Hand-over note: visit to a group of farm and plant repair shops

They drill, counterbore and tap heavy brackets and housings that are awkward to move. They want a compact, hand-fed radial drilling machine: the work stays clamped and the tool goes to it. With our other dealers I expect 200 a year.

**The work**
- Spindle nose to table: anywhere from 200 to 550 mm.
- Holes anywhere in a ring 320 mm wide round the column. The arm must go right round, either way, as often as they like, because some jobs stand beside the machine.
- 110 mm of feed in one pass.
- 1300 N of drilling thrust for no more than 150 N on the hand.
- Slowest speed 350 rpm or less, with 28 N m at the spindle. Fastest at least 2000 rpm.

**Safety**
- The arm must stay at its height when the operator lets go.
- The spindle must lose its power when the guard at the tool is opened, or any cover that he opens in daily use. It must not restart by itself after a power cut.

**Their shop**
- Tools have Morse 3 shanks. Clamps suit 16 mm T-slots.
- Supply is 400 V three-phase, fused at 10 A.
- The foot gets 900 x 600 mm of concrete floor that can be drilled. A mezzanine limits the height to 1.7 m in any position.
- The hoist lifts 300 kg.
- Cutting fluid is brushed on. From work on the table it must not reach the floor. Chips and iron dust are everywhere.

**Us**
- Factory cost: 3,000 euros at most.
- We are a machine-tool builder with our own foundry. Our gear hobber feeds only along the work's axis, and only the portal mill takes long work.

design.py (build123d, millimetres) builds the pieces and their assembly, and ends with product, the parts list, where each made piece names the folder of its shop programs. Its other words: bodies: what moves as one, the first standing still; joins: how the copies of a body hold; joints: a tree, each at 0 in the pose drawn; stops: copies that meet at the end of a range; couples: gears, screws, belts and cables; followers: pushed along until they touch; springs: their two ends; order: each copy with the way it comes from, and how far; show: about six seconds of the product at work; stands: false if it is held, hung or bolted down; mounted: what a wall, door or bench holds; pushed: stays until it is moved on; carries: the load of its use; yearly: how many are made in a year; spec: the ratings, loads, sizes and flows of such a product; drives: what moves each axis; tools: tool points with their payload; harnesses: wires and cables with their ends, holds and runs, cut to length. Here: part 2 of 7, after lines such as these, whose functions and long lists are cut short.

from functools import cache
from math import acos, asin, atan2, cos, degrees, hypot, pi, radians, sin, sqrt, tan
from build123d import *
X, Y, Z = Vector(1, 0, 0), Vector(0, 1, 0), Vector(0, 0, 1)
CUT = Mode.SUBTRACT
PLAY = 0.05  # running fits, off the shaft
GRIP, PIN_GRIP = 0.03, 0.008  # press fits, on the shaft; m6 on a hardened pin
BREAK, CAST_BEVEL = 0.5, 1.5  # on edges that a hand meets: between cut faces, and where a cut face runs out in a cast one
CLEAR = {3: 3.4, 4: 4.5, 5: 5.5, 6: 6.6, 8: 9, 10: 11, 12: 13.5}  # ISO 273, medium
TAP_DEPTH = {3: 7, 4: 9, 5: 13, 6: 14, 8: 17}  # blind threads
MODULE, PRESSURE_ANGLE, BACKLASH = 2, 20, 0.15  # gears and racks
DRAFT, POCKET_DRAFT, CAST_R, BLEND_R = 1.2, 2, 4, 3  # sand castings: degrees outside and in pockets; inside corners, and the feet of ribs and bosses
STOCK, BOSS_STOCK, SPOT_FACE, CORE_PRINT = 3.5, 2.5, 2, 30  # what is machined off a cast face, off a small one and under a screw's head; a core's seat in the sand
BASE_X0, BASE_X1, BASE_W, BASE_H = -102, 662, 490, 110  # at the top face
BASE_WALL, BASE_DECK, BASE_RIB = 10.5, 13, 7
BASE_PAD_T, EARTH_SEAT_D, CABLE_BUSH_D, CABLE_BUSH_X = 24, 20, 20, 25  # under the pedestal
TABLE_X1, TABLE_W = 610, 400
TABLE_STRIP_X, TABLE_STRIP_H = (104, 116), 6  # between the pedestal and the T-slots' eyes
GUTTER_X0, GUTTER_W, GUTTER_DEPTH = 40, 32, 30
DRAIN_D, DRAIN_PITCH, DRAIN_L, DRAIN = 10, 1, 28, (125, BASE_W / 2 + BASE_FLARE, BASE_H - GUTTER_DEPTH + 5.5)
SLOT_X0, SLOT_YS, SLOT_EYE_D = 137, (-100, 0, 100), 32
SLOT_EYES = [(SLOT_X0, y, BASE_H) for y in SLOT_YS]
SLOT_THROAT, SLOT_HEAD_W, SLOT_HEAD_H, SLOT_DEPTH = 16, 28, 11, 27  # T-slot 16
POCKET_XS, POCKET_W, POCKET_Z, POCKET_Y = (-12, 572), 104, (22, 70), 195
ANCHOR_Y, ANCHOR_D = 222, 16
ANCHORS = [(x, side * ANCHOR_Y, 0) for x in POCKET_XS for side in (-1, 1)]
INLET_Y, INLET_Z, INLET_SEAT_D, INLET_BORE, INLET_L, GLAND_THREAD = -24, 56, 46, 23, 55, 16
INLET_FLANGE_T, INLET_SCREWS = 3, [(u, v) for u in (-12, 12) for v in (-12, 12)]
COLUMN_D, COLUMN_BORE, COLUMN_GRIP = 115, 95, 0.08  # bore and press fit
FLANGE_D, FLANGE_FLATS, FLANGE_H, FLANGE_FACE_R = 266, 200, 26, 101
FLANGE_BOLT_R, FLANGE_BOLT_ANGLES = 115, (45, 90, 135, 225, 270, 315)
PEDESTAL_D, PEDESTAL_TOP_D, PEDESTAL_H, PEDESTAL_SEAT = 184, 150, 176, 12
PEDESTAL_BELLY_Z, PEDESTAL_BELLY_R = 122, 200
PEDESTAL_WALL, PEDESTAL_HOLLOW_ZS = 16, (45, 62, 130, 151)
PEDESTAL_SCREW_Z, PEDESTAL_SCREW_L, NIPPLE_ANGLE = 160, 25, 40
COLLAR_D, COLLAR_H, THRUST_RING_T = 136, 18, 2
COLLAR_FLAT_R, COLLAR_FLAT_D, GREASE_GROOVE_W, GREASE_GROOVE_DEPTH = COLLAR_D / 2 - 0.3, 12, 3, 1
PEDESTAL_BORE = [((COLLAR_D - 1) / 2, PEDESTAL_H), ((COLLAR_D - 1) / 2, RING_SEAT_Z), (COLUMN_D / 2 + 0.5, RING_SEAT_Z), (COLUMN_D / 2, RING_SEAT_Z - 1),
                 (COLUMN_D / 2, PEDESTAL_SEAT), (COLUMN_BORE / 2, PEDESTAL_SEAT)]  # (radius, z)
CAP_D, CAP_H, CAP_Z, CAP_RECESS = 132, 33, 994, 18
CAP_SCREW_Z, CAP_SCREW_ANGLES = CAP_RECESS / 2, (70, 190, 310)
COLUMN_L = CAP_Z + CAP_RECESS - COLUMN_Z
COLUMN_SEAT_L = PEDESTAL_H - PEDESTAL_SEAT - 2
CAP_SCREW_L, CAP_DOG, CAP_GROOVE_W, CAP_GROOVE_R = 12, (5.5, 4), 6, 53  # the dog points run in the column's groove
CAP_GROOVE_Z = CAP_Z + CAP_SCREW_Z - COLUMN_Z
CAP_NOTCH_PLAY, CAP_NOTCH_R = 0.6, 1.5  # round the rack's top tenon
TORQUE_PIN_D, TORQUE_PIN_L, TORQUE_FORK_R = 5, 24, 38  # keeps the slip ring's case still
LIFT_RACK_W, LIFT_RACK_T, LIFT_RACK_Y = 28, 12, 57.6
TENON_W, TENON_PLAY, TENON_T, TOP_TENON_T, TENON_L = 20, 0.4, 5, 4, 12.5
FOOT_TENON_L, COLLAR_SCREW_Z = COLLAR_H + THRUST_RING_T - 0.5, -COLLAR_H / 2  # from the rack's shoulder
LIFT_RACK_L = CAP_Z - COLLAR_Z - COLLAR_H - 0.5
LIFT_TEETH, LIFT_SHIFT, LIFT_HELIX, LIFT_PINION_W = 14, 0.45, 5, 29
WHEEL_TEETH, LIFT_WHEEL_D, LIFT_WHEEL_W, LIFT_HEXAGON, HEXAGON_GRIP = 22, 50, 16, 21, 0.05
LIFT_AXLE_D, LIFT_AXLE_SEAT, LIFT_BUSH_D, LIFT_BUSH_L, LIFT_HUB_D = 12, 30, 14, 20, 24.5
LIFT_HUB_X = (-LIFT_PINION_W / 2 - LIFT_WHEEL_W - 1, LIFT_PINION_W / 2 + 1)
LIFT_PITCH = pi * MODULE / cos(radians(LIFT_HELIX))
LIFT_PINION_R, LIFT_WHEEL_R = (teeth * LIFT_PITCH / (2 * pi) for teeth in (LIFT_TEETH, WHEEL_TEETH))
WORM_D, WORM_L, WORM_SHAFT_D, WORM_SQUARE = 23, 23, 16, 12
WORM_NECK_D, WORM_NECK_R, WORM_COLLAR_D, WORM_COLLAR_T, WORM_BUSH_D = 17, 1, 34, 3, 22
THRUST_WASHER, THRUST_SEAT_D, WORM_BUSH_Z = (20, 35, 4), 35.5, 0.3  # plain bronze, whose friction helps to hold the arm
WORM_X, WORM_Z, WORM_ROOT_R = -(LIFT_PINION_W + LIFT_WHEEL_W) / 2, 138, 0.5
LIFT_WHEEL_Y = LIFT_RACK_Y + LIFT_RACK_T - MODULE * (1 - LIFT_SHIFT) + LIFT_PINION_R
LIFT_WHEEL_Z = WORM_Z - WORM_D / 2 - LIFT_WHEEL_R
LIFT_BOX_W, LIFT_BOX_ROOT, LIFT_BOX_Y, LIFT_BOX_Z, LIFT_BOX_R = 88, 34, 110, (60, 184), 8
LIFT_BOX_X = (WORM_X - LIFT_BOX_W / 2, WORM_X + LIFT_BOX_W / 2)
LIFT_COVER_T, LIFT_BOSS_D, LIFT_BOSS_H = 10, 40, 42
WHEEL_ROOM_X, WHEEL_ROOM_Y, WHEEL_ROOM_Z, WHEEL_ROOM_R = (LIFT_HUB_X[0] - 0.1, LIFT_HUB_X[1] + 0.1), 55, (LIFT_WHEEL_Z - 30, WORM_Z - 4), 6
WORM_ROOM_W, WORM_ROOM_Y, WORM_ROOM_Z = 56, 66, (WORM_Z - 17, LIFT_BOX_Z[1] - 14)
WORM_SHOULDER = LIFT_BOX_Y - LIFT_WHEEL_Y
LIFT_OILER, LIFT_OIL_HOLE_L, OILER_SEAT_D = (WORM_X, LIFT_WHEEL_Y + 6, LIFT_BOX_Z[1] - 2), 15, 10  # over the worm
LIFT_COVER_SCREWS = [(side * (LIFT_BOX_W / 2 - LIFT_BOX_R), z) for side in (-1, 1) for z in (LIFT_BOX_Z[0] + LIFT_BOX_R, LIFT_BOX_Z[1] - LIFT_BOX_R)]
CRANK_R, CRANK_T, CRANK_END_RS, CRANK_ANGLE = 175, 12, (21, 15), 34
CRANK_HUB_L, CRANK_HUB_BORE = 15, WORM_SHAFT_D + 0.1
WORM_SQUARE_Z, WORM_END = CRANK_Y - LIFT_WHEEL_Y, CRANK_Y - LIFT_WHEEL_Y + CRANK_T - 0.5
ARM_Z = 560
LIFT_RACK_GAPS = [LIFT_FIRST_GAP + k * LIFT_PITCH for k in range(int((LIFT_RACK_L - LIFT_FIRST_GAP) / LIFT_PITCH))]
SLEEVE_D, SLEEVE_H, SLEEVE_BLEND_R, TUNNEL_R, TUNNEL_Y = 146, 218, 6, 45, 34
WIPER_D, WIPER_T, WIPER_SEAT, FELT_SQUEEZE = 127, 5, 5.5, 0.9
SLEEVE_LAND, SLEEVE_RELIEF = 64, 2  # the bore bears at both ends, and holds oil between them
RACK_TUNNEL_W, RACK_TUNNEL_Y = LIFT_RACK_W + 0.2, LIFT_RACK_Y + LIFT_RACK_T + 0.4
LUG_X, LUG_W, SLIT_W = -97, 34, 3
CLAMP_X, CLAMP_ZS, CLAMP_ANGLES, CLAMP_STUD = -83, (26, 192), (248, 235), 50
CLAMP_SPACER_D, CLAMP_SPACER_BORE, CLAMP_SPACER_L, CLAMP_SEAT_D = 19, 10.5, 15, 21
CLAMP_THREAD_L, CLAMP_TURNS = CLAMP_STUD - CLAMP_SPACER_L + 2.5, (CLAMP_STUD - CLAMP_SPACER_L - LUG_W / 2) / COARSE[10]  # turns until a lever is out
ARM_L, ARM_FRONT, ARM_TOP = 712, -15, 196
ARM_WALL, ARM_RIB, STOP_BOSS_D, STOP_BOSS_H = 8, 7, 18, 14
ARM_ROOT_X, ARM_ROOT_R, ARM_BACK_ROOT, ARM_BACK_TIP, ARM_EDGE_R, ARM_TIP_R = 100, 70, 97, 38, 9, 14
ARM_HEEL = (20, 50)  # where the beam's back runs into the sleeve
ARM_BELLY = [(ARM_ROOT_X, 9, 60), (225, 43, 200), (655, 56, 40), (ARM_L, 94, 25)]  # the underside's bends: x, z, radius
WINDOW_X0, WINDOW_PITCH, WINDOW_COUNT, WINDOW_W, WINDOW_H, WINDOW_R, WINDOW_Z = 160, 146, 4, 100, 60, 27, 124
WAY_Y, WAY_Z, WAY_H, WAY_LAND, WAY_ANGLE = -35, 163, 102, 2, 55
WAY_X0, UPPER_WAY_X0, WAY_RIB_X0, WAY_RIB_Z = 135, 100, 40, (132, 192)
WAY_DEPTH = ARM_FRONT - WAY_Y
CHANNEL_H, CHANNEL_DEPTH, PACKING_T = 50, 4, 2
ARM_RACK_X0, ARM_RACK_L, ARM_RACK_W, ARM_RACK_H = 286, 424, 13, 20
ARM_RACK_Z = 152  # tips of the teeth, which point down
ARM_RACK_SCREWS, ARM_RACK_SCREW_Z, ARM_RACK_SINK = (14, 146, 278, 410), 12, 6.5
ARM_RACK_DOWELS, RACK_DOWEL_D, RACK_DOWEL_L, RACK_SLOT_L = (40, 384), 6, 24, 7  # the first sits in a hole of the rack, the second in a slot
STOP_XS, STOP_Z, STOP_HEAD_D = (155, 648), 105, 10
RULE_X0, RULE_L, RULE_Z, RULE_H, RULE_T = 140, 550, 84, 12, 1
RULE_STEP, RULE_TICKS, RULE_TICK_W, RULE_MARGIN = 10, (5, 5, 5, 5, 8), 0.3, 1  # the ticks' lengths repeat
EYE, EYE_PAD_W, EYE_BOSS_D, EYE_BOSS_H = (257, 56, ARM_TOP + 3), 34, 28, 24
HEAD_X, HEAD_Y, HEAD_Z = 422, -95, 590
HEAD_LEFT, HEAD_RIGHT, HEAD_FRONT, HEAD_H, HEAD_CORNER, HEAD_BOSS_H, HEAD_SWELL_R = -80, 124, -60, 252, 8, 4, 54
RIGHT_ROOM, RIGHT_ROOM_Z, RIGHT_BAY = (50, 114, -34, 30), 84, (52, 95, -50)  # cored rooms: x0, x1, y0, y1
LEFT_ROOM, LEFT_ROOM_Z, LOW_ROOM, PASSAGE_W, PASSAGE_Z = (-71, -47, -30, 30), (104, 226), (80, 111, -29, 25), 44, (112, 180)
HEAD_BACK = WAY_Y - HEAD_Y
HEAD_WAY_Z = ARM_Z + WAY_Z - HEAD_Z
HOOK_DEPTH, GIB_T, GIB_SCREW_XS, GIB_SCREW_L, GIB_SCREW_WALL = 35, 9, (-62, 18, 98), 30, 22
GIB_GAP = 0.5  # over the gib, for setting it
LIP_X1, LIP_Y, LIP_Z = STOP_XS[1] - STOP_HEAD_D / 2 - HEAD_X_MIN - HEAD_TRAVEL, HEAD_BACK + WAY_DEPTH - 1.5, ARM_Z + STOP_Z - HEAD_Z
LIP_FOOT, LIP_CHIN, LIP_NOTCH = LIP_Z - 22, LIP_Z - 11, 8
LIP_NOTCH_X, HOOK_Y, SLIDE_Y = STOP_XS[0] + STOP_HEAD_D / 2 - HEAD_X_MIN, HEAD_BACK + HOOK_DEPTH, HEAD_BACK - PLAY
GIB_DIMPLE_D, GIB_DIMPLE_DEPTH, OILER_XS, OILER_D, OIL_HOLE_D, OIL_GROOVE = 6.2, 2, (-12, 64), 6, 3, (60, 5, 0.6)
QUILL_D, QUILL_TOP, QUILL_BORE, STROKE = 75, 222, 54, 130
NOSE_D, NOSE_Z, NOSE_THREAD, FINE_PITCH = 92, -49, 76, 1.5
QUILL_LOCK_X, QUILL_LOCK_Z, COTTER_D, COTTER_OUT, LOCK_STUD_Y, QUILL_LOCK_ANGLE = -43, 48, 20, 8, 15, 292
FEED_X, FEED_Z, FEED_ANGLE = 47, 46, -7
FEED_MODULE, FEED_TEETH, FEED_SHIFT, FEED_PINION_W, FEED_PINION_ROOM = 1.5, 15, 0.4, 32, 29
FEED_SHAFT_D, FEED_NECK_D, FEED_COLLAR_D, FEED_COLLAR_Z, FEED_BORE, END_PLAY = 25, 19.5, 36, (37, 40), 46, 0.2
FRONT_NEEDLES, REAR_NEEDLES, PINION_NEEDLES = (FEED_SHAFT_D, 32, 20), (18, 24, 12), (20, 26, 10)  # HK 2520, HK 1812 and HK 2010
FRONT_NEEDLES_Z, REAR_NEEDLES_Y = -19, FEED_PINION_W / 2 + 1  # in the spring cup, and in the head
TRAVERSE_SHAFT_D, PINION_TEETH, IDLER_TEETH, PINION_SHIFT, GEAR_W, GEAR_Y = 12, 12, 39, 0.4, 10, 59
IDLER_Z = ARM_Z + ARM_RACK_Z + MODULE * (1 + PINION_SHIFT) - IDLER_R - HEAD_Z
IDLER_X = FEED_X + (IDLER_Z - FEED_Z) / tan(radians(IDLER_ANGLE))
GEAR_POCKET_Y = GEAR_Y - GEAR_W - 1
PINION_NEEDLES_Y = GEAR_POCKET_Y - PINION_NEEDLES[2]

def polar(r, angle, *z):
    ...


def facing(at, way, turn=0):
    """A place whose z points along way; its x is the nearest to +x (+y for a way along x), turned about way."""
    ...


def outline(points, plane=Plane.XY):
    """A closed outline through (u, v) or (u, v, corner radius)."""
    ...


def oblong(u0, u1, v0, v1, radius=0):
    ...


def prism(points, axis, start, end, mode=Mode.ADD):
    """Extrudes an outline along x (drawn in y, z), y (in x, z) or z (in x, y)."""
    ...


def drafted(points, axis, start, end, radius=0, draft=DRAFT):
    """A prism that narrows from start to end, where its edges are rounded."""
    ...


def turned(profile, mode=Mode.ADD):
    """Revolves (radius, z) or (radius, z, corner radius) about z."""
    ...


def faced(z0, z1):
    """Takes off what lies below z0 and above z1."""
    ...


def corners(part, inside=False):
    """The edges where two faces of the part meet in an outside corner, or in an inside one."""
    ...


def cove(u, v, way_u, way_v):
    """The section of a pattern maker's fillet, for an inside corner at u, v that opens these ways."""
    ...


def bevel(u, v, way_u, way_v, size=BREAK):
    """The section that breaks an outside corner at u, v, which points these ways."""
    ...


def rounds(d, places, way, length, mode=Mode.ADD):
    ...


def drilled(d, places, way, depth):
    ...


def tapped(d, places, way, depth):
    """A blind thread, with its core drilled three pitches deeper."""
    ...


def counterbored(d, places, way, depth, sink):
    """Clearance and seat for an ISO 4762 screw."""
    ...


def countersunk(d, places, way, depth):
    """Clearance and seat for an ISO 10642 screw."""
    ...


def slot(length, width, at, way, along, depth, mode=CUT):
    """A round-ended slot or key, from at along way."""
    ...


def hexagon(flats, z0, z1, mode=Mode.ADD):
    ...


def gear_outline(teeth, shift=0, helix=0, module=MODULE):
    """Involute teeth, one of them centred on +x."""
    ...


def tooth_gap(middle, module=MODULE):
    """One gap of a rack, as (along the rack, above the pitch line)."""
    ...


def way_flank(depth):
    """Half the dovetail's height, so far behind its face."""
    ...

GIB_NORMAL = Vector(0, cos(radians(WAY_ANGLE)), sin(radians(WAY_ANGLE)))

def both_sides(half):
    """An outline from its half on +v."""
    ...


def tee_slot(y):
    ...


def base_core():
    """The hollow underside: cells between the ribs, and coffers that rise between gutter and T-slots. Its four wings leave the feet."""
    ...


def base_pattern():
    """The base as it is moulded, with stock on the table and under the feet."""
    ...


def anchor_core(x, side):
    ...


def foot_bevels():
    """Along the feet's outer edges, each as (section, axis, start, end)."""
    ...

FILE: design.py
def make_base():
    with BuildPart() as base:
        add(base_pattern())
        add([base_core(), *[anchor_core(x, side) for x in POCKET_XS for side in (-1, 1)]], mode=CUT)
        faced(0, BASE_H)
        for edge in foot_bevels():
            prism(*edge, CUT)
        drilled(ANCHOR_D, ANCHORS, Z, POCKET_Z[0] + 3)
        drilled(DRAIN_D, [DRAIN], -Y, DRAIN_L)
        for y in SLOT_YS:
            prism(tee_slot(y), "x", SLOT_X0, TABLE_X1 + GUTTER_W / 2, CUT)
        drilled(SLOT_EYE_D, SLOT_EYES, -Z, SLOT_DEPTH)
        with Locations(*SLOT_EYES):
            Cone(SLOT_EYE_D / 2 - BREAK, SLOT_EYE_D / 2 + BREAK, 2 * BREAK, align=(Align.CENTER, Align.CENTER, Align.MAX), mode=CUT)
        # pedestal bolts and the mains cable's way
        tapped(12, [polar(FLANGE_BOLT_R, a, BASE_H) for a in FLANGE_BOLT_ANGLES], -Z, BASE_PAD_T)
        drilled(CABLE_BUSH_D, [CABLE_BUSH.position], -Z, BASE_PAD_T)
        drilled(INLET_SEAT_D, [INLET.position], -X, 5)
        drilled(INLET_BORE, [INLET.position], X, BASE_WALL + 3)
        drilled(3, [(INLET * Pos(at)).position for at in INLET_SCREWS], X, BASE_WALL)
        drilled(EARTH_SEAT_D, [BASE_EARTH_SEAT], -Z, SPOT_FACE)
        tapped(4, [BASE_EARTH_SEAT], Z, TAP_DEPTH[4])
    return base.part


def make_table_strip():
    """Turns the cutting fluid into the side gutters. Origin on the table, on the column's axis."""
    with BuildPart() as strip:
        prism(oblong(*TABLE_STRIP_X, -TABLE_W / 2, TABLE_W / 2), "z", 0, TABLE_STRIP_H)
    return strip.part


def pedestal_pattern():
    r, top_r, flange = PEDESTAL_D / 2, PEDESTAL_TOP_D / 2, FLANGE_H + SPOT_FACE
    brim_x, brim_z = FLANGE_FLATS / 2 - 1, FLANGE_H - CAST_BEVEL
    flat = [(FLANGE_FLATS / 2, -STOCK), (FLANGE_D, -STOCK), (FLANGE_D, flange + 1), (brim_x - 3, flange + 1), (brim_x, brim_z)]
    with BuildPart() as pattern:
        turned([(0, -STOCK), (FLANGE_D / 2, -STOCK), (FLANGE_D / 2 - 1, flange, 5), (r + 1, flange, 5), (r - 1, PEDESTAL_BELLY_Z, PEDESTAL_BELLY_R),
                (top_r + 1, PEDESTAL_H - 3, 4), (top_r - 7, PEDESTAL_H + STOCK), (0, PEDESTAL_H + STOCK)])
        for side in (-1, 1):
            prism([(side * x, z) for x, z in flat], "y", -FLANGE_D / 2, FLANGE_D / 2, CUT)
    return pattern.part


def pedestal_core():
    """Leaves stock in the column's two seats, and hollows the bell between them."""
    r, belly, low, high = COLUMN_D / 2 - STOCK, PEDESTAL_D / 2 - PEDESTAL_WALL, -STOCK, PEDESTAL_H + STOCK
    foot, (z0, z1, z2, z3) = COLUMN_BORE / 2 - STOCK, PEDESTAL_HOLLOW_ZS
    with BuildPart() as core:
        turned([(0, low - CORE_PRINT), (foot - 4, low - CORE_PRINT), (foot, low), (foot, PEDESTAL_SEAT + STOCK),
                (r, PEDESTAL_SEAT + STOCK, CAST_R), (r, z0), (belly + 1, z1, 10), (belly - 2, z2, 10), (r, z3),
                (r, high), (r - 4, high + CORE_PRINT), (0, high + CORE_PRINT)])
    return core.part


def make_pedestal():
    bolts = [polar(FLANGE_BOLT_R, a, FLANGE_H) for a in FLANGE_BOLT_ANGLES]
    with BuildPart() as pedestal:
        add(pedestal_pattern())
        add(pedestal_core(), mode=CUT)
        faced(0, PEDESTAL_H)
        turned([(0, PEDESTAL_H), *PEDESTAL_BORE, (COLUMN_BORE / 2, 0), (0, 0)], CUT)
        drilled(CLEAR[12], bolts, -Z, FLANGE_H)
        turned(oblong(FLANGE_FACE_R, FLANGE_D, FLANGE_H, FLANGE_H + SPOT_FACE), CUT)
        turned(bevel(FLANGE_FACE_R, FLANGE_H + SPOT_FACE, 1, 1), CUT)
        drilled(10, [polar(COLUMN_D / 2 - 2, NIPPLE_ANGLE, PEDESTAL_SCREW_Z)], NIPPLE_WAY, 30)
    return pedestal.part


def make_column():
    seat_r, r, bore_r = (COLUMN_D + COLUMN_GRIP) / 2, (COLUMN_D - PLAY) / 2, COLUMN_BORE / 2
    with BuildPart() as column:
        turned([(bore_r, 0), (seat_r - 1, 0), (seat_r, 3), (seat_r, COLUMN_SEAT_L), (r, COLUMN_SEAT_L + 1), (r, COLUMN_L - 1), (r - 0.5, COLUMN_L), (bore_r, COLUMN_L)])
        turned(oblong(CAP_GROOVE_R, seat_r, CAP_GROOVE_Z - CAP_GROOVE_W / 2, CAP_GROOVE_Z + CAP_GROOVE_W / 2), CUT)
        drilled(TORQUE_PIN_D, [(0, 0, CAP_GROOVE_Z)], X, seat_r)
    return column.part


def make_ring(bore, outside, length):
    with BuildPart() as ring:
        turned(oblong(bore / 2, outside / 2, 0, length))
    return ring.part


def make_thrust_ring():
    """The rack's tenon passes through its notch, and takes it round on the pedestal."""
    half = (TENON_W + TENON_PLAY) / 2
    with BuildPart() as ring:
        add(make_ring(COLUMN_D + 1, COLLAR_D - 1.5, THRUST_RING_T))
        prism(oblong(-half, half, 0, LIFT_RACK_Y + TENON_T + 0.4), "z", 0, THRUST_RING_T, CUT)
    return ring.part


def make_collar():
    """Carries the rack's foot on the thrust ring, and turns with both."""
    r, bore_r = COLLAR_D / 2, COLUMN_D / 2
    with BuildPart() as collar:
        turned([(bore_r, 0.5), (bore_r + 0.5, 0), (r, 0), (r, COLLAR_H - 1), (r - 1, COLLAR_H), (bore_r + 0.5, COLLAR_H), (bore_r, COLLAR_H - 0.5)])
        turned(oblong(bore_r, bore_r + GREASE_GROOVE_DEPTH, (COLLAR_H - GREASE_GROOVE_W) / 2, (COLLAR_H + GREASE_GROOVE_W) / 2), CUT)
        prism(oblong(-TENON_W / 2, TENON_W / 2, bore_r - 2, LIFT_RACK_Y + TENON_T), "z", 0, COLLAR_H, CUT)
        countersunk(4, [COLLAR_SCREW], -Y, 6)
        drilled(COLLAR_FLAT_D, [COLLAR_NIPPLE], NIPPLE_WAY, 1)
        drilled(6, [COLLAR_NIPPLE], -NIPPLE_WAY, 12)
    return collar.part


def column_cap_pattern():
    r, recess_r = CAP_D / 2, COLUMN_D / 2 - STOCK
    with BuildPart() as pattern:
        turned([(recess_r + 1, -STOCK), (r - 0.4, -STOCK), (r + 0.4, CAP_H, CAST_R), (0, CAP_H), (0, CAP_RECESS - STOCK), (recess_r, CAP_RECESS - STOCK, CAST_R)])
    return pattern.part


def cap_notch():
    half = (TENON_W - TENON_PLAY) / 2 + CAP_NOTCH_PLAY
    return oblong(-half, half, COLUMN_BORE / 2, LIFT_RACK_Y + TOP_TENON_T + CAP_NOTCH_PLAY, CAP_NOTCH_R)


def make_column_cap():
    """Turns on the column's top and holds the rack's upper end."""
    with BuildPart() as cap:
        add(column_cap_pattern())
        split(bisect_by=Plane.XY)
        turned([(0, 0), (COLUMN_D / 2 + 0.5, 0), (COLUMN_D / 2, 0.5), (COLUMN_D / 2, CAP_RECESS), (0, CAP_RECESS)], CUT)
        drilled(GLAND_THREAD, [(0, 0, 0)], Z, CAP_H)
        prism(cap_notch(), "z", 0, TENON_L, CUT)
        for a in CAP_SCREW_ANGLES:
            drilled(8, [(0, 0, CAP_SCREW_Z)], polar(1, a, 0), CAP_D)
    return cap.part


def make_lift_rack():
    """Origin in the middle of its back, at the shoulder that stands on the collar; the teeth point to +y."""
    half = (TENON_W - TENON_PLAY) / 2
    slant = Vector(cos(radians(LIFT_HELIX)), 0, -sin(radians(LIFT_HELIX)))
    with BuildPart() as rack:
        prism(oblong(-LIFT_RACK_W / 2, LIFT_RACK_W / 2, 0, LIFT_RACK_T), "z", 0, LIFT_RACK_L)
        prism(oblong(-half, half, 0, TENON_T), "z", -FOOT_TENON_L, 0)
        prism(oblong(-half, half, 0, TOP_TENON_T), "z", LIFT_RACK_L, LIFT_RACK_L + TENON_L)
        gaps = [outline(tooth_gap(0), Plane((0, LIFT_RACK_T - MODULE, z), Y.cross(slant), slant)) for z in LIFT_RACK_GAPS]
        extrude([gap.face() for gap in gaps], LIFT_RACK_W, both=True, mode=CUT)
        drilled(4, [(0, 0, COLLAR_SCREW_Z)], Y, TENON_T)
    return rack.part


# ---------------------------------------------------------------- arm and lift

def arm_back(x):
    return ARM_BACK_ROOT + (ARM_BACK_TIP - ARM_BACK_ROOT) * (x - ARM_ROOT_X) / (ARM_L - ARM_ROOT_X)


def arm_beam(inset=0, parting=0):
    """The tapered box beam, or the room inside it. The mould parts on the column's axis, the core box at the front."""
    (heel_x, heel_y), top, front, far = ARM_HEEL, ARM_TOP - inset, ARM_FRONT + inset, ARM_L + STOCK
    belly = [(x - inset * u, z + inset * v, radius) for (x, z, radius), (u, v) in zip(ARM_BELLY, ((0, 1), (0, 1), (1 / 3, 1), (1, 1 / 2)))]
    side_view = [(0, belly[0][1]), *belly, (ARM_L - inset, top, ARM_TIP_R), (0, top)]
    plan = [(heel_x, front), (far, front), (far, arm_back(far) - inset), (ARM_ROOT_X, ARM_BACK_ROOT - inset, ARM_ROOT_R), (heel_x, heel_y - inset)]
    with BuildPart() as beam:
        for end in (ARM_FRONT - 1, arm_back(0)):
            add(drafted(side_view, "y", parting, end))
        prism(plan, "z", 0, SLEEVE_H, Mode.INTERSECT)
    return beam.part


def sleeve_plan():
    """Round in front; the back swells over the rack's tunnel and runs straight on into the rear lug."""
    r, lug_y, end = SLEEVE_D / 2, -LUG_W / 2 - SPOT_FACE, LUG_X + 0.5
    lean = asin((r - TUNNEL_R) / TUNNEL_Y)
    with BuildSketch() as plan:
        add(two_circles(r, TUNNEL_R, TUNNEL_Y))
        add(outline([(0, lug_y), polar(r, 180 - degrees(lean)), (end, (r + end * cos(lean)) / sin(lean), 10), (LUG_X, 0), (end, lug_y, 7)]))
        fillet(plan.vertices().sort_by_distance((-r, lug_y, 0))[0], 8)
    return plan.sketch


@cache
def arm_pattern():
    """The arm as it is moulded, with stock on the sleeve's ends, the gear box's face, the eye bolt's pad and the ways."""
    grow, way = (LIFT_BOX_Y - LIFT_BOX_ROOT) * tan(radians(DRAFT)), WAY_H / 2 + STOCK
    end, lean, rib_face = STOCK + 1.5, SLEEVE_D * tan(radians(DRAFT)), WAY_Y + CHANNEL_DEPTH + 1
    gear_box = drafted(oblong(LIFT_BOX_X[0] - grow, LIFT_BOX_X[1] + grow, LIFT_BOX_Z[0] - grow, LIFT_BOX_Z[1] + grow, LIFT_BOX_R + grow), "y", LIFT_BOX_ROOT, LIFT_BOX_Y + STOCK)
    way_rib = drafted(oblong(WAY_RIB_X0, WAY_X0 + 10, *WAY_RIB_Z), "y", ARM_FRONT + 4, rib_face, 2)
    with BuildPart() as beam:
        add(arm_beam())
        fillet([edge for edge in corners(beam.part) if edge.center().Y > ARM_BACK_TIP / 2 + 1 and edge.center().X > ARM_HEEL[0] + 1], ARM_EDGE_R)
    with BuildPart() as pattern:
        extrude(Pos(0, 0, -end) * sleeve_plan(), SLEEVE_H + 2 * end, dir=Z)
        chamfer(corners(pattern.part), end + 1.5)
        prism([(0, -end), (SLEEVE_D, lean - end), (SLEEVE_D, SLEEVE_H + end - lean), (0, SLEEVE_H + end),
               (-SLEEVE_D, SLEEVE_H + end - lean), (-SLEEVE_D, lean - end)], "x", -SLEEVE_D, SLEEVE_D, Mode.INTERSECT)
        for feature, radius in ((beam.part, SLEEVE_BLEND_R), (gear_box, BLEND_R), (way_rib, BLEND_R)):
            add(feature)
            fillet(corners(pattern.part, inside=True), radius)
        # the block that the ways are cut from, and the eye bolt's pad
        upper = WAY_Z + CHANNEL_H / 2 - STOCK
        add(drafted([(WAY_X0, WAY_Z - way), (ARM_L, WAY_Z - way), (ARM_L, WAY_Z + way), (UPPER_WAY_X0, WAY_Z + way),
                     (UPPER_WAY_X0, upper), (WAY_X0, upper)], "y", 0, WAY_Y - STOCK))
        prism(cove(ARM_FRONT, WAY_Z - way + 0.3, -1, -1), "x", WAY_X0 + 1, ARM_L - 1)
        prism(cove(WAY_X0 + 0.4, ARM_FRONT, -1, -1), "z", WAY_Z - way + 1, WAY_Z)
        prism(cove(WAY_X0 + 0.7, rib_face, -1, -1), "z", WAY_RIB_Z[0] + BLEND_R, upper + 2)
        prism(cove(0, ARM_TOP, 1, 1), "x", UPPER_WAY_X0 + 1, ARM_L - ARM_TIP_R)
        pad = [(ARM_TOP - ARM_WALL, EYE_PAD_W / 2 + 8), (ARM_TOP - 0.2, EYE_PAD_W / 2 + 8), (ARM_TOP - 0.2, EYE_PAD_W / 2 + 1, 1.5),
               (EYE[2] - BREAK, EYE_PAD_W / 2 + 1), (EYE[2] + STOCK + 1, EYE_PAD_W / 2 - STOCK - BREAK)]
        add(drafted([(EYE[0] + x, z, *radius) for z, x, *radius in both_sides(pad)], "y", 0, EYE[1] + EYE_PAD_W / 2 - 2))  # runs to the parting
    return pattern.part


def beam_cores():
    """A room behind each window, with ribs between them and bosses for the stop screws and the eye bolt."""
    windows = [WINDOW_X0 + k * WINDOW_PITCH for k in range(WINDOW_COUNT)]
    with BuildPart() as cores:
        add(arm_beam(ARM_WALL, ARM_FRONT))
        prism(oblong(0, SLEEVE_D / 2 + 4, -50, 150), "z", 0, SLEEVE_H, CUT)
        for x in windows[1:]:
            prism(oblong(x - (WINDOW_PITCH + ARM_RIB) / 2, x - (WINDOW_PITCH - ARM_RIB) / 2, -50, 150), "z", 0, SLEEVE_H, CUT)
        rounds(STOP_BOSS_D, [(x, ARM_FRONT, STOP_Z) for x in STOP_XS], Y, STOP_BOSS_H, CUT)
        fillet([edge for room in cores.solids() for edge in corners(room)], CAST_R)
        rounds(EYE_BOSS_D, [EYE], -Z, EYE_BOSS_H, CUT)
        for x in windows:
            add(drafted(oblong(x - WINDOW_W / 2, x + WINDOW_W / 2, WINDOW_Z - WINDOW_H / 2, WINDOW_Z + WINDOW_H / 2, WINDOW_R),
                        "y", arm_back(x) - 2 * ARM_WALL, arm_back(x) + CORE_PRINT))
    return cores.part


def sleeve_core():
    """The column's bore and the room for worm, wheel and pinion."""
    r, relief, low, high = COLUMN_D / 2 - STOCK, COLUMN_D / 2 + SLEEVE_RELIEF, -STOCK - CORE_PRINT, SLEEVE_H + STOCK + CORE_PRINT
    cheeks, outer = (WHEEL_ROOM_X[0] + BOSS_STOCK, WHEEL_ROOM_X[1] - BOSS_STOCK), LIFT_BOX_Y + CORE_PRINT
    with BuildPart() as core:
        turned([(0, low - 3), (r, low), (r, SLEEVE_LAND - 4), (relief, SLEEVE_LAND + 3), (relief, SLEEVE_H - SLEEVE_LAND - 3),
                (r, SLEEVE_H - SLEEVE_LAND + 4), (r, high), (0, high + 3)])
        add(drafted(oblong(*cheeks, WHEEL_ROOM_Z[0] + BOSS_STOCK, WHEEL_ROOM_Z[1] - BOSS_STOCK, WHEEL_ROOM_R), "y", r - 3 * CAST_R, outer))
        for end, radius in ((WORM_ROOM_Y, BLEND_R), (outer, 0)):
            add(drafted(oblong(WORM_X - WORM_ROOM_W / 2, WORM_X + WORM_ROOM_W / 2, *WORM_ROOM_Z, LIFT_BOX_R), "y", WORM_ROOM_Y + CAST_R, end, radius))
    return core.part


def way_cuts(stock=0):
    """The sections, as (y, z), that leave the dovetail: under it, over it, and the rack's channel."""
    air, neck = WAY_Y - 2 * STOCK, way_flank(WAY_DEPTH) + stock
    edge = lambda z, way: [(air, z + 2 * way * BREAK), (WAY_Y - BREAK, z + 2 * way * BREAK), (WAY_Y + BREAK, z)]
    flank = lambda side: [(y, WAY_Z + side * z) for y, z in (*edge(WAY_H / 2, -1), (WAY_Y + WAY_LAND + stock * tan(radians(WAY_ANGLE)), WAY_H / 2), (ARM_FRONT, neck))]
    low, high = WAY_Z - WAY_H / 2 - 2 * STOCK, WAY_Z + WAY_H / 2 + 2 * STOCK
    return [[*flank(-1), (ARM_FRONT, low), (air, low)], [*flank(1), (ARM_FRONT, ARM_TOP), (STOCK, ARM_TOP), (STOCK, high), (air, high)],
            [(y, WAY_Z + z) for y, z in both_sides([*edge(CHANNEL_H / 2, 1), (WAY_Y + CHANNEL_DEPTH, CHANNEL_H / 2)])]]


def sleeve_slit():
    return both_sides([(0, SLIT_W / 2), (LUG_X + BREAK, SLIT_W / 2), (LUG_X - 1, SLIT_W / 2 + BREAK + 1)])


def slit_bevels():
    """Along the slit's two ends, each as (section, axis, start, end)."""
    mouth = both_sides([(-BREAK - 1, SLIT_W / 2 - 1), (1, SLIT_W / 2 + BREAK + 1)])
    return [([(y, z + side * out) for out, y in mouth], "x", LUG_X, -COLUMN_D / 2) for z, side in ((0, -1), (SLEEVE_H, 1))]


def rack_seats(xs):
    return [(ARM_RACK_X0 + x, WAY_Y + CHANNEL_DEPTH, ARM_RACK_Z + ARM_RACK_SCREW_Z) for x in xs]


def make_arm():
    clamps = [(CLAMP_X, -LUG_W / 2, z) for z in CLAMP_ZS]
    with BuildPart() as arm:
        add(arm_pattern())
        add([beam_cores(), sleeve_core()], mode=CUT)
        faced(0, SLEEVE_H)
        # dovetail ways
        prism(oblong(WAY_Y - 2 * STOCK, WAY_Y, 0, SLEEVE_H), "x", UPPER_WAY_X0, ARM_L, CUT)
        for section in way_cuts():
            prism(section, "x", UPPER_WAY_X0, ARM_L, CUT)
        # bore, slit and clamp screws
        drilled(COLUMN_D, [(0, 0, 0)], Z, SLEEVE_H)
        for z, way in ((0, Z), (SLEEVE_H, -Z)):
            drilled(WIPER_D, [(0, 0, z)], way, WIPER_SEAT)
        prism(oblong(-RACK_TUNNEL_W / 2, RACK_TUNNEL_W / 2, 0, RACK_TUNNEL_Y), "z", 0, SLEEVE_H, CUT)
        prism(sleeve_slit(), "z", 0, SLEEVE_H, CUT)
        for edge in slit_bevels():
            prism(*edge, CUT)
        drilled(CLAMP_SEAT_D, clamps, -Y, CLAMP_SPACER_L)
        drilled(CLEAR[10], clamps, Y, LUG_W / 2)
        tapped(10, clamps, Y, CLAMP_THREAD_L)
        # gear box
        prism(oblong(-LIFT_BOX_W, LIFT_BOX_W, LIFT_BOX_Y, LIFT_BOX_Y + STOCK), "z", 0, SLEEVE_H, CUT)
        prism(oblong(*WHEEL_ROOM_X, *WHEEL_ROOM_Z, WHEEL_ROOM_R), "y", WHEEL_ROOM_Y, LIFT_BOX_Y, CUT)
        drilled(LIFT_AXLE_D, [(LIFT_BOX_X[0] - 1, LIFT_WHEEL_Y, LIFT_WHEEL_Z)], X, LIFT_BOX_W + 2)
        tapped(5, [(WORM_X + x, LIFT_BOX_Y, z) for x, z in LIFT_COVER_SCREWS], -Y, TAP_DEPTH[5])
        drilled(OILER_SEAT_D, [LIFT_OILER], Z, STOCK)
        drilled(OILER_D, [LIFT_OILER], -Z, LIFT_OIL_HOLE_L)
        # rack, stops and lifting eye
        tapped(6, rack_seats(ARM_RACK_SCREWS), Y, TAP_DEPTH[6])
        drilled(RACK_DOWEL_D, rack_seats(ARM_RACK_DOWELS), Y, RACK_DOWEL_L / 2)
        drilled(6, [(x, ARM_FRONT, STOP_Z) for x in STOP_XS], Y, STOP_BOSS_H)
        prism(oblong(EYE[0] - EYE_PAD_W, EYE[0] + EYE_PAD_W, 0, ARM_BACK_ROOT), "z", EYE[2], SLEEVE_H, CUT)
        drilled(12, [EYE], -Z, EYE_BOSS_H)
    return arm.part


def make_column_wiper():
    """A felt ring, open where the rack passes."""
    with BuildPart() as wiper:
        add(make_ring(COLUMN_D - 2 * FELT_SQUEEZE, WIPER_D, WIPER_T))
        prism([(0, 0), (RACK_TUNNEL_W + 2, COLUMN_D), (-RACK_TUNNEL_W - 2, COLUMN_D)], "z", 0, WIPER_T, CUT)
    return wiper.part


def make_lift_pinion():
    """Origin in the middle of its teeth; the wheel is pressed onto its hexagon."""
    face, twist = LIFT_PINION_W / 2, degrees(LIFT_PINION_W * tan(radians(LIFT_HELIX)) / LIFT_PINION_R)
    with BuildPart() as pinion:
        section = Pos(0, 0, -face) * Rot(0, 0, -twist / 2) * gear_outline(LIFT_TEETH, LIFT_SHIFT, LIFT_HELIX)
        add(Solid.extrude_linear_with_rotation(section.face(), (0, 0, -face), Z * LIFT_PINION_W, twist))
        turned(oblong(0, LIFT_HUB_D / 2, face, LIFT_HUB_X[1]))
        hexagon(LIFT_HEXAGON + HEXAGON_GRIP, LIFT_HUB_X[0], -face)
        Hole(LIFT_BUSH_D / 2)
    return pinion.part


def wheel_gap(z):
    """The gap that the worm's thread rolls out of the wheel, in the section at z. The worm lies along x, on the +y side."""
    r, centres, tip_r, lead, lean = LIFT_WHEEL_R, LIFT_WHEEL_R + WORM_D / 2, WORM_D / 2 + 1.25 * MODULE, LIFT_PITCH / (2 * pi), tan(radians(PRESSURE_ANGLE))
    root, top, slant = centres - sqrt(tip_r ** 2 - z ** 2), r + 1.25 * MODULE, cos(radians(LIFT_HELIX))

    def touch(h, side):
        """Where the thread's flank, at the height h over the wheel's axis, meets the tooth, as radius and angle."""
        reach = hypot(centres - h, z)
        place = side * ((pi * MODULE / 4 - (reach - WORM_D / 2) * lean) / slant + BACKLASH / 2) - lead * asin(z / reach)
        along = (r - h) / (side * lean / slant * (centres - h) / reach - lead * z / reach ** 2)
        return hypot(along, h), degrees(atan2(h, along) + (along - place) / r)

    flanks = [[touch(root + (top - root) * (k + 1) / 6, side) for k in range(6)] for side in (-1, 1)]
    left, right = ([polar(root, flank[0][1]), *[polar(*p) for p in flank]] for flank in flanks)
    with BuildSketch() as gap:
        with BuildLine():
            Spline(*left[1:])
            Spline(*right[1:])
            Polyline(left[1], left[0], right[0], right[1])
            Line(left[-1], right[-1])
        make_face()
    return Pos(0, 0, z) * gap.sketch


def lift_wheel_blank():
    """The rim is hollowed to the worm's core."""
    with BuildPart() as blank:
        with BuildSketch(Plane.XZ):
            Rectangle(LIFT_WHEEL_D / 2, LIFT_WHEEL_W, align=(Align.MIN, Align.CENTER))
            with Locations((LIFT_WHEEL_R + WORM_D / 2, 0)):
                Circle(WORM_D / 2 - MODULE, mode=CUT)
        revolve(axis=Axis.Z)
    return blank.part


def make_lift_wheel():
    """Its teeth wrap the worm, and bear on it along lines across the whole rim."""
    with BuildPart() as gap:
        loft([wheel_gap(k * (LIFT_WHEEL_W + 0.5) / 6) for k in range(-3, 4)])
    with BuildPart() as wheel:
        add(lift_wheel_blank())
        with PolarLocations(0, WHEEL_TEETH):
            add(gap.part, mode=CUT)
        hexagon(LIFT_HEXAGON, -LIFT_WHEEL_W, LIFT_WHEEL_W, CUT)
    return wheel.part


def make_lift_axle():
    """Pressed into the gear box's near wall; the pinion runs on the rest."""
    tight, free = (LIFT_AXLE_D + GRIP) / 2, (LIFT_AXLE_D - PLAY) / 2
    with BuildPart() as axle:
        turned([(0, 0), (tight - 0.5, 0), (tight, 0.5), (tight, LIFT_AXLE_SEAT), (free, LIFT_AXLE_SEAT + 1), (free, LIFT_BOX_W - 1), (free - 1, LIFT_BOX_W), (0, LIFT_BOX_W)])
    return axle.part


def worm_blank():
    """The worm before its thread and square are cut, as (radius, z)."""
    tip_r, shaft_r, neck_r = WORM_D / 2 + MODULE, (WORM_SHAFT_D - PLAY) / 2, WORM_NECK_D / 2
    start, neck, collar = -WORM_L / 2, WORM_L / 2, WORM_SHOULDER - WORM_COLLAR_T
    return [(tip_r - 1.5, start), (tip_r, start + 1.5), (tip_r, neck), (neck_r, neck, WORM_NECK_R), (neck_r, collar, WORM_NECK_R), (WORM_COLLAR_D / 2, collar),
            (WORM_COLLAR_D / 2, WORM_SHOULDER), (shaft_r, WORM_SHOULDER, WORM_ROOT_R), (shaft_r, WORM_END - 1), (shaft_r - 1, WORM_END)]


def make_lift_worm():
    """One right-hand start, self-locking. Origin over the wheel's axis, z toward the crank."""
    with BuildPart() as worm:
        turned([(0, -WORM_L / 2), *worm_blank(), (0, WORM_END)])
        gap = outline([(WORM_D / 2 + h, u / cos(radians(LIFT_HELIX))) for u, h in tooth_gap(0)], Plane.XZ)
        groove = Solid.sweep(gap.face(), Wire([Edge.make_helix(LIFT_PITCH, LIFT_PITCH, WORM_D / 2)]), is_frenet=True)
        for k in range(-3, 2):
            add(Pos(0, 0, (k + 0.3) * LIFT_PITCH) * Rot(0, 0, 0.3 * 360) * groove, mode=CUT)
        with BuildSketch(Plane.XY.offset(WORM_SQUARE_Z)):
            Circle(WORM_SHAFT_D)
            Rectangle(WORM_SQUARE - PLAY, WORM_SQUARE - PLAY, rotation=CRANK_ANGLE, mode=CUT)
        extrude(amount=CRANK_T, mode=CUT)
        tapped(6, [(0, 0, WORM_END)], -Z, TAP_DEPTH[6])
    return worm.part


def lift_cover_pattern():
    box, r = LIFT_BOX_W / 2, LIFT_BOSS_D / 2
    with BuildPart() as pattern:
        add(drafted(oblong(-box, box, WORM_Z - LIFT_BOX_Z[1], WORM_Z - LIFT_BOX_Z[0], LIFT_BOX_R), "z", -STOCK, LIFT_COVER_T, 1))
        turned([(0, 1), (r + 10, 1), (r + 10, LIFT_COVER_T), (r + 2, LIFT_COVER_T, 5), (r, LIFT_BOSS_H - 2, 2), (r - 5, LIFT_BOSS_H + BOSS_STOCK), (0, LIFT_BOSS_H + BOSS_STOCK)])
    return pattern.part

def make_lift_cover():
    """Origin on the worm's axis, on the joint face; y points down."""
    with BuildPart() as cover:
        add(lift_cover_pattern())
        faced(0, LIFT_BOSS_H)
        drilled(WORM_BUSH_D, [(0, 0, 0)], Z, LIFT_BOSS_H)
        drilled(THRUST_SEAT_D, [(0, 0, 0)], Z, THRUST_WASHER[2])
        countersunk(5, [(x, WORM_Z - z, LIFT_COVER_T) for x, z in LIFT_COVER_SCREWS], -Z, LIFT_COVER_T)
    return cover.part


def make_thrust_washer():
    """Lies between the worm's collar and the cover, and takes the arm's weight."""
    return make_ring(*THRUST_WASHER)


def make_worm_bush():
    """Its nose centres the thrust washer."""
    r, bore_r, nose_r, seat = (WORM_BUSH_D + GRIP) / 2, WORM_SHAFT_D / 2, THRUST_WASHER[0] / 2 - PLAY, THRUST_WASHER[2]
    with BuildPart() as bush:
        turned([(bore_r, WORM_BUSH_Z + 0.6), (bore_r + 0.6, WORM_BUSH_Z), (nose_r, WORM_BUSH_Z), (nose_r, seat), (r, seat),
                (r, LIFT_BOSS_H - 1), (r - 0.4, LIFT_BOSS_H), (bore_r, LIFT_BOSS_H)])
    return bush.part


def two_circles(r0, r1, y):
    """The outline drawn tight round a circle at the origin and one at y."""
    lean = degrees(asin((r0 - r1) / y))
    a, b = Vector(polar(r0, lean)), Vector(polar(r1, lean)) + Y * y
    with BuildSketch() as sketch:
        with BuildLine():
            ThreePointArc((-a.X, a.Y), (0, -r0), a)
            Line(a, b)
            ThreePointArc(b, (0, y + r1), (-b.X, b.Y))
            Line((-b.X, b.Y), (-a.X, a.Y))
        make_face()
    return sketch.sketch


def make_crank():
    with BuildPart() as crank:
        extrude(Rot(0, 0, -90) * two_circles(*CRANK_END_RS, CRANK_R), CRANK_T, dir=Z)
        prism(oblong(-WORM_SQUARE / 2, WORM_SQUARE / 2, -WORM_SQUARE / 2, WORM_SQUARE / 2), "z", 0, CRANK_T, CUT)
        drilled(10, [(CRANK_R, 0, 0)], Z, CRANK_T)
    return crank.part


def make_crank_hub():
    """Stands the crank off the cover's boss, and takes the worm's inward thrust."""
    return make_ring(CRANK_HUB_BORE, 2 * CRANK_END_RS[0], CRANK_HUB_L)


def make_clamp_spacer():
    return make_ring(CLAMP_SPACER_BORE, CLAMP_SPACER_D, CLAMP_SPACER_L)


def make_arm_rack():
    """Origin at its left end, on its back, at the tips of the teeth."""
    pitch = pi * MODULE
    first = (HEAD_X + IDLER_X - ARM_RACK_X0) % pitch
    with BuildPart() as rack:
        prism(oblong(0, ARM_RACK_L, 0, ARM_RACK_H), "y", -ARM_RACK_W, 0)
        gaps = [outline([(u, MODULE - h) for u, h in tooth_gap(first + k * pitch)], Plane.XZ) for k in range(int((ARM_RACK_L - first) / pitch) + 1)]
        extrude([gap.face() for gap in gaps], ARM_RACK_W, dir=-Y, mode=CUT)
        counterbored(6, [(x, -ARM_RACK_W, ARM_RACK_SCREW_Z) for x in ARM_RACK_SCREWS], Y, ARM_RACK_W, ARM_RACK_SINK)
        drilled(RACK_DOWEL_D, [(ARM_RACK_DOWELS[0], 0, ARM_RACK_SCREW_Z)], -Y, ARM_RACK_W)
        slot(RACK_SLOT_L, RACK_DOWEL_D, (ARM_RACK_DOWELS[1], 0, ARM_RACK_SCREW_Z), -Y, X, ARM_RACK_W)
    return rack.part


def make_rack_packing():
    z = WAY_Z - ARM_RACK_Z
    with BuildPart() as packing:
        prism(oblong(0, ARM_RACK_L, z - CHANNEL_H / 2 + 1, z + CHANNEL_H / 2 - 1, 1), "y", 0, PACKING_T)
        drilled(CLEAR[6], [(x, 0, ARM_RACK_SCREW_Z) for x in ARM_RACK_SCREWS + ARM_RACK_DOWELS], Y, PACKING_T)
    return packing.part


def make_arm_rule():
    with BuildPart() as rule:
        prism(oblong(0, RULE_L, 0, RULE_H, 1), "z", 0, RULE_T)
        with BuildSketch(Plane.XY.offset(RULE_T)):
            for k in range(1, RULE_L // RULE_STEP):
                with Locations((k * RULE_STEP, RULE_H - RULE_MARGIN)):
                    Rectangle(RULE_TICK_W, RULE_TICKS[(k - 1) % len(RULE_TICKS)], align=(Align.CENTER, Align.MAX))
        extrude(amount=-RULE_TICK_W, mode=CUT)
    return rule.part


# ---------------------------------------------------------------- head, quill and feed

def lip_face(y):
    return HEAD_WAY_Z - way_flank(y - HEAD_BACK) - PLAY


def hook_face(y):
    return HEAD_WAY_Z + way_flank(y - HEAD_BACK) + GIB_T + GIB_GAP


def hook_roof(y):
    return hook_face(y) - GIB_GAP + GIB_SCREW_WALL / GIB_NORMAL.Z


def head_pattern():
    """The head as it is moulded, with stock on its front, sides, top and ways. The mould parts on the quill's axis."""
    lean, far, pad, boss_r = HEAD_BACK * tan(radians(DRAFT)), HOOK_Y + STOCK, SLIDE_Y + STOCK, NOSE_D / 2 + 2
    flank = lambda x, side: [(x, HEAD_FRONT, HEAD_CORNER), (x, HEAD_FRONT + HEAD_CORNER + 1), (x + side * (STOCK - 1), HEAD_FRONT + HEAD_CORNER + 4),
                             (x + side * (STOCK + 0.5), 0), (x + side * (STOCK - 1.5), far)]
    with BuildPart() as pattern:
        # a lip under the arm's ways, whose ends meet the stop screws; the body; a hook over the gib
        prism([(0, LIP_FOOT - CAST_R), (SLIDE_Y - 0.2, LIP_FOOT - CAST_R), (SLIDE_Y - 0.2, LIP_FOOT, CAST_R), (LIP_Y, LIP_CHIN, BLEND_R),
               (LIP_Y, lip_face(LIP_Y) + STOCK), (0, lip_face(LIP_Y) + STOCK + 2)], "x", HEAD_LEFT - 5, HEAD_RIGHT)
        prism(cove(pad, lip_face(LIP_Y) + STOCK + 0.3, 1, 1), "x", HEAD_LEFT - 5, HEAD_RIGHT)
        prism([(LIP_X1 + STOCK + 2, 0), (HEAD_RIGHT, 0), (HEAD_RIGHT, far), (LIP_X1 + STOCK, far)], "z", 0, HEAD_H, CUT)
        prism([(HEAD_FRONT, lean / 2, 3), (0, -lean / 2), (SLIDE_Y, lean / 2, 3), (SLIDE_Y, lip_face(SLIDE_Y)),
               (pad, lip_face(pad) + 1), (pad, hook_face(far) - 1, CAST_R), (far, hook_face(far)),
               (far, hook_roof(far) + STOCK), (SLIDE_Y, hook_roof(SLIDE_Y) + STOCK, BLEND_R), (SLIDE_Y, HEAD_H + STOCK - lean),
               (0, HEAD_H + STOCK), (HEAD_FRONT, HEAD_H + STOCK - lean)], "x", HEAD_LEFT - 5, HEAD_RIGHT + 5)
        prism(flank(HEAD_RIGHT, 1) + flank(HEAD_LEFT, -1)[::-1], "z", -STOCK, HEAD_H + STOCK, Mode.INTERSECT)
        add(drafted(oblong(HEAD_LEFT + HEAD_CORNER, HEAD_RIGHT - HEAD_CORNER, CAST_R, HEAD_H + 2), "y", HEAD_FRONT, HEAD_FRONT - STOCK, draft=45))
        turned([(0, -HEAD_BOSS_H - STOCK), (boss_r, 1 - HEAD_BOSS_H - STOCK), (boss_r, lean / 2, 6), (boss_r + 7, lean / 2), (boss_r + 7, 5), (0, 5)])
        # the underside swells round the feed shaft
        with Locations(*[facing((FEED_X, 0, FEED_Z), Y * side) for side in (-1, 1)]):
            Cone(HEAD_SWELL_R + lean, HEAD_SWELL_R, SLIDE_Y - 1, align=(Align.CENTER, Align.CENTER, Align.MIN))
    return pattern.part


def head_core():
    """The quill's bore, and a room at each side of it."""
    low, high, lean = -HEAD_BOSS_H - CORE_PRINT, HEAD_H + CORE_PRINT, HEAD_BACK * tan(radians(POCKET_DRAFT))
    room = lambda x0, x1, y0, y1: [(x0 + 1, y0, 8), (x1 - 1, y0, 8), (x1, 0), (x1 - 1, y1, 8), (x0 + 1, y1, 8), (x0, 0)]
    bay_x0, bay_x1, bay_y = RIGHT_BAY
    with BuildPart() as core:
        prism([(bay_x0, bay_y, 8), (bay_x1, bay_y, 6), (bay_x1 + 1, RIGHT_ROOM[2], 6), *room(*RIGHT_ROOM)[1:]], "z", RIGHT_ROOM_Z, high)
        prism(room(*LEFT_ROOM), "z", *LEFT_ROOM_Z)
        fillet([edge for edge in corners(core.part) if edge.center().Z < HEAD_H], CAST_R)
        prism(room(*LOW_ROOM), "z", low, RIGHT_ROOM_Z + CAST_R)
        rounds(QUILL_D - 2 * STOCK, [(0, 0, low)], Z, high - low)
        prism(oblong(-PASSAGE_W / 2, PASSAGE_W / 2, *PASSAGE_Z, 8), "x", LEFT_ROOM[1] - CAST_R, RIGHT_ROOM[0] + CAST_R)
        prism([(HEAD_FRONT, low + lean), (0, low), (HEAD_BACK, low + lean), (HEAD_BACK, high - lean), (0, high), (HEAD_FRONT, high - lean)],
              "x", HEAD_LEFT, HEAD_RIGHT, Mode.INTERSECT)
    return core.part


def slide_cuts(stock=0):
    """The sections, as (y, z), that are cut along the head's back, each with the x at which it ends."""
    air, back, rack_z, right = HOOK_Y + 2 * STOCK, SLIDE_Y + stock, ARM_Z + ARM_RACK_Z - HEAD_Z, HEAD_RIGHT + 5
    dovetail = [(back, lip_face(back) + stock), (LIP_Y + 2, lip_face(LIP_Y + 2) + stock), (air, lip_face(LIP_Y + 2)), (air, hook_face(HOOK_Y - 5)),
                *[(y, hook_face(y)) for y in (HOOK_Y - 5, SLIDE_Y)], (back, hook_face(HOOK_Y))]
    roof = [(HOOK_Y, HEAD_WAY_Z), (air, HEAD_WAY_Z), (air, hook_roof(SLIDE_Y) + 6), (SLIDE_Y, hook_roof(SLIDE_Y) + 6), (SLIDE_Y, hook_roof(SLIDE_Y)), (HOOK_Y, hook_roof(HOOK_Y))]
    return [(dovetail, right), (roof, right), (oblong(GEAR_POCKET_Y, air, rack_z - 2, rack_z + ARM_RACK_H + 2), right),
            (oblong(LIP_Y - LIP_NOTCH, air, LIP_FOOT, LIP_Z + LIP_NOTCH), LIP_NOTCH_X)]


def head_bevels():
    """Down the two back corners, under the sides and along the hook, each as (section, axis, start, end)."""
    sides = (HEAD_LEFT, -1), (HEAD_RIGHT, 1)
    return [*[(bevel(x, SLIDE_Y, side, 1), "z", *span) for x, side in sides
              for span in ((0, hook_face(HOOK_Y) if side > 0 else LIP_FOOT - CAST_R), (hook_roof(SLIDE_Y), HEAD_H))],
            *[(bevel(x, HOOK_Y, side, 1), "z", HEAD_WAY_Z, HEAD_H) for x, side in sides],
            *[(bevel(x, 0, side, -1, CAST_BEVEL), "y", HEAD_FRONT, SLIDE_Y) for x, side in sides],
            (bevel(HOOK_Y, hook_face(HOOK_Y - 5), 1, -1), "x", HEAD_LEFT, HEAD_RIGHT)]


def head_bores():
    """Each as (d, middle of its floor, the way out along y)."""
    feed = [(FEED_BORE, END_PLAY - FEED_COLLAR_Z[0], -1), (FEED_PINION_ROOM, REAR_NEEDLES_Y, -1), (REAR_NEEDLES[1], HEAD_BACK, -1),
            (MODULE * (PINION_TEETH + 4), GEAR_POCKET_Y, 1), (PINION_NEEDLES[1], PINION_NEEDLES_Y, 1)]
    return [(COTTER_D, (QUILL_LOCK_X, LOCK_STUD_Y, QUILL_LOCK_Z), -1), *[(d, (FEED_X, y, FEED_Z), side) for d, y, side in feed],
            (MODULE * (IDLER_TEETH + 3 - 2 * PINION_SHIFT), (IDLER_X, GEAR_POCKET_Y, IDLER_Z), 1)]
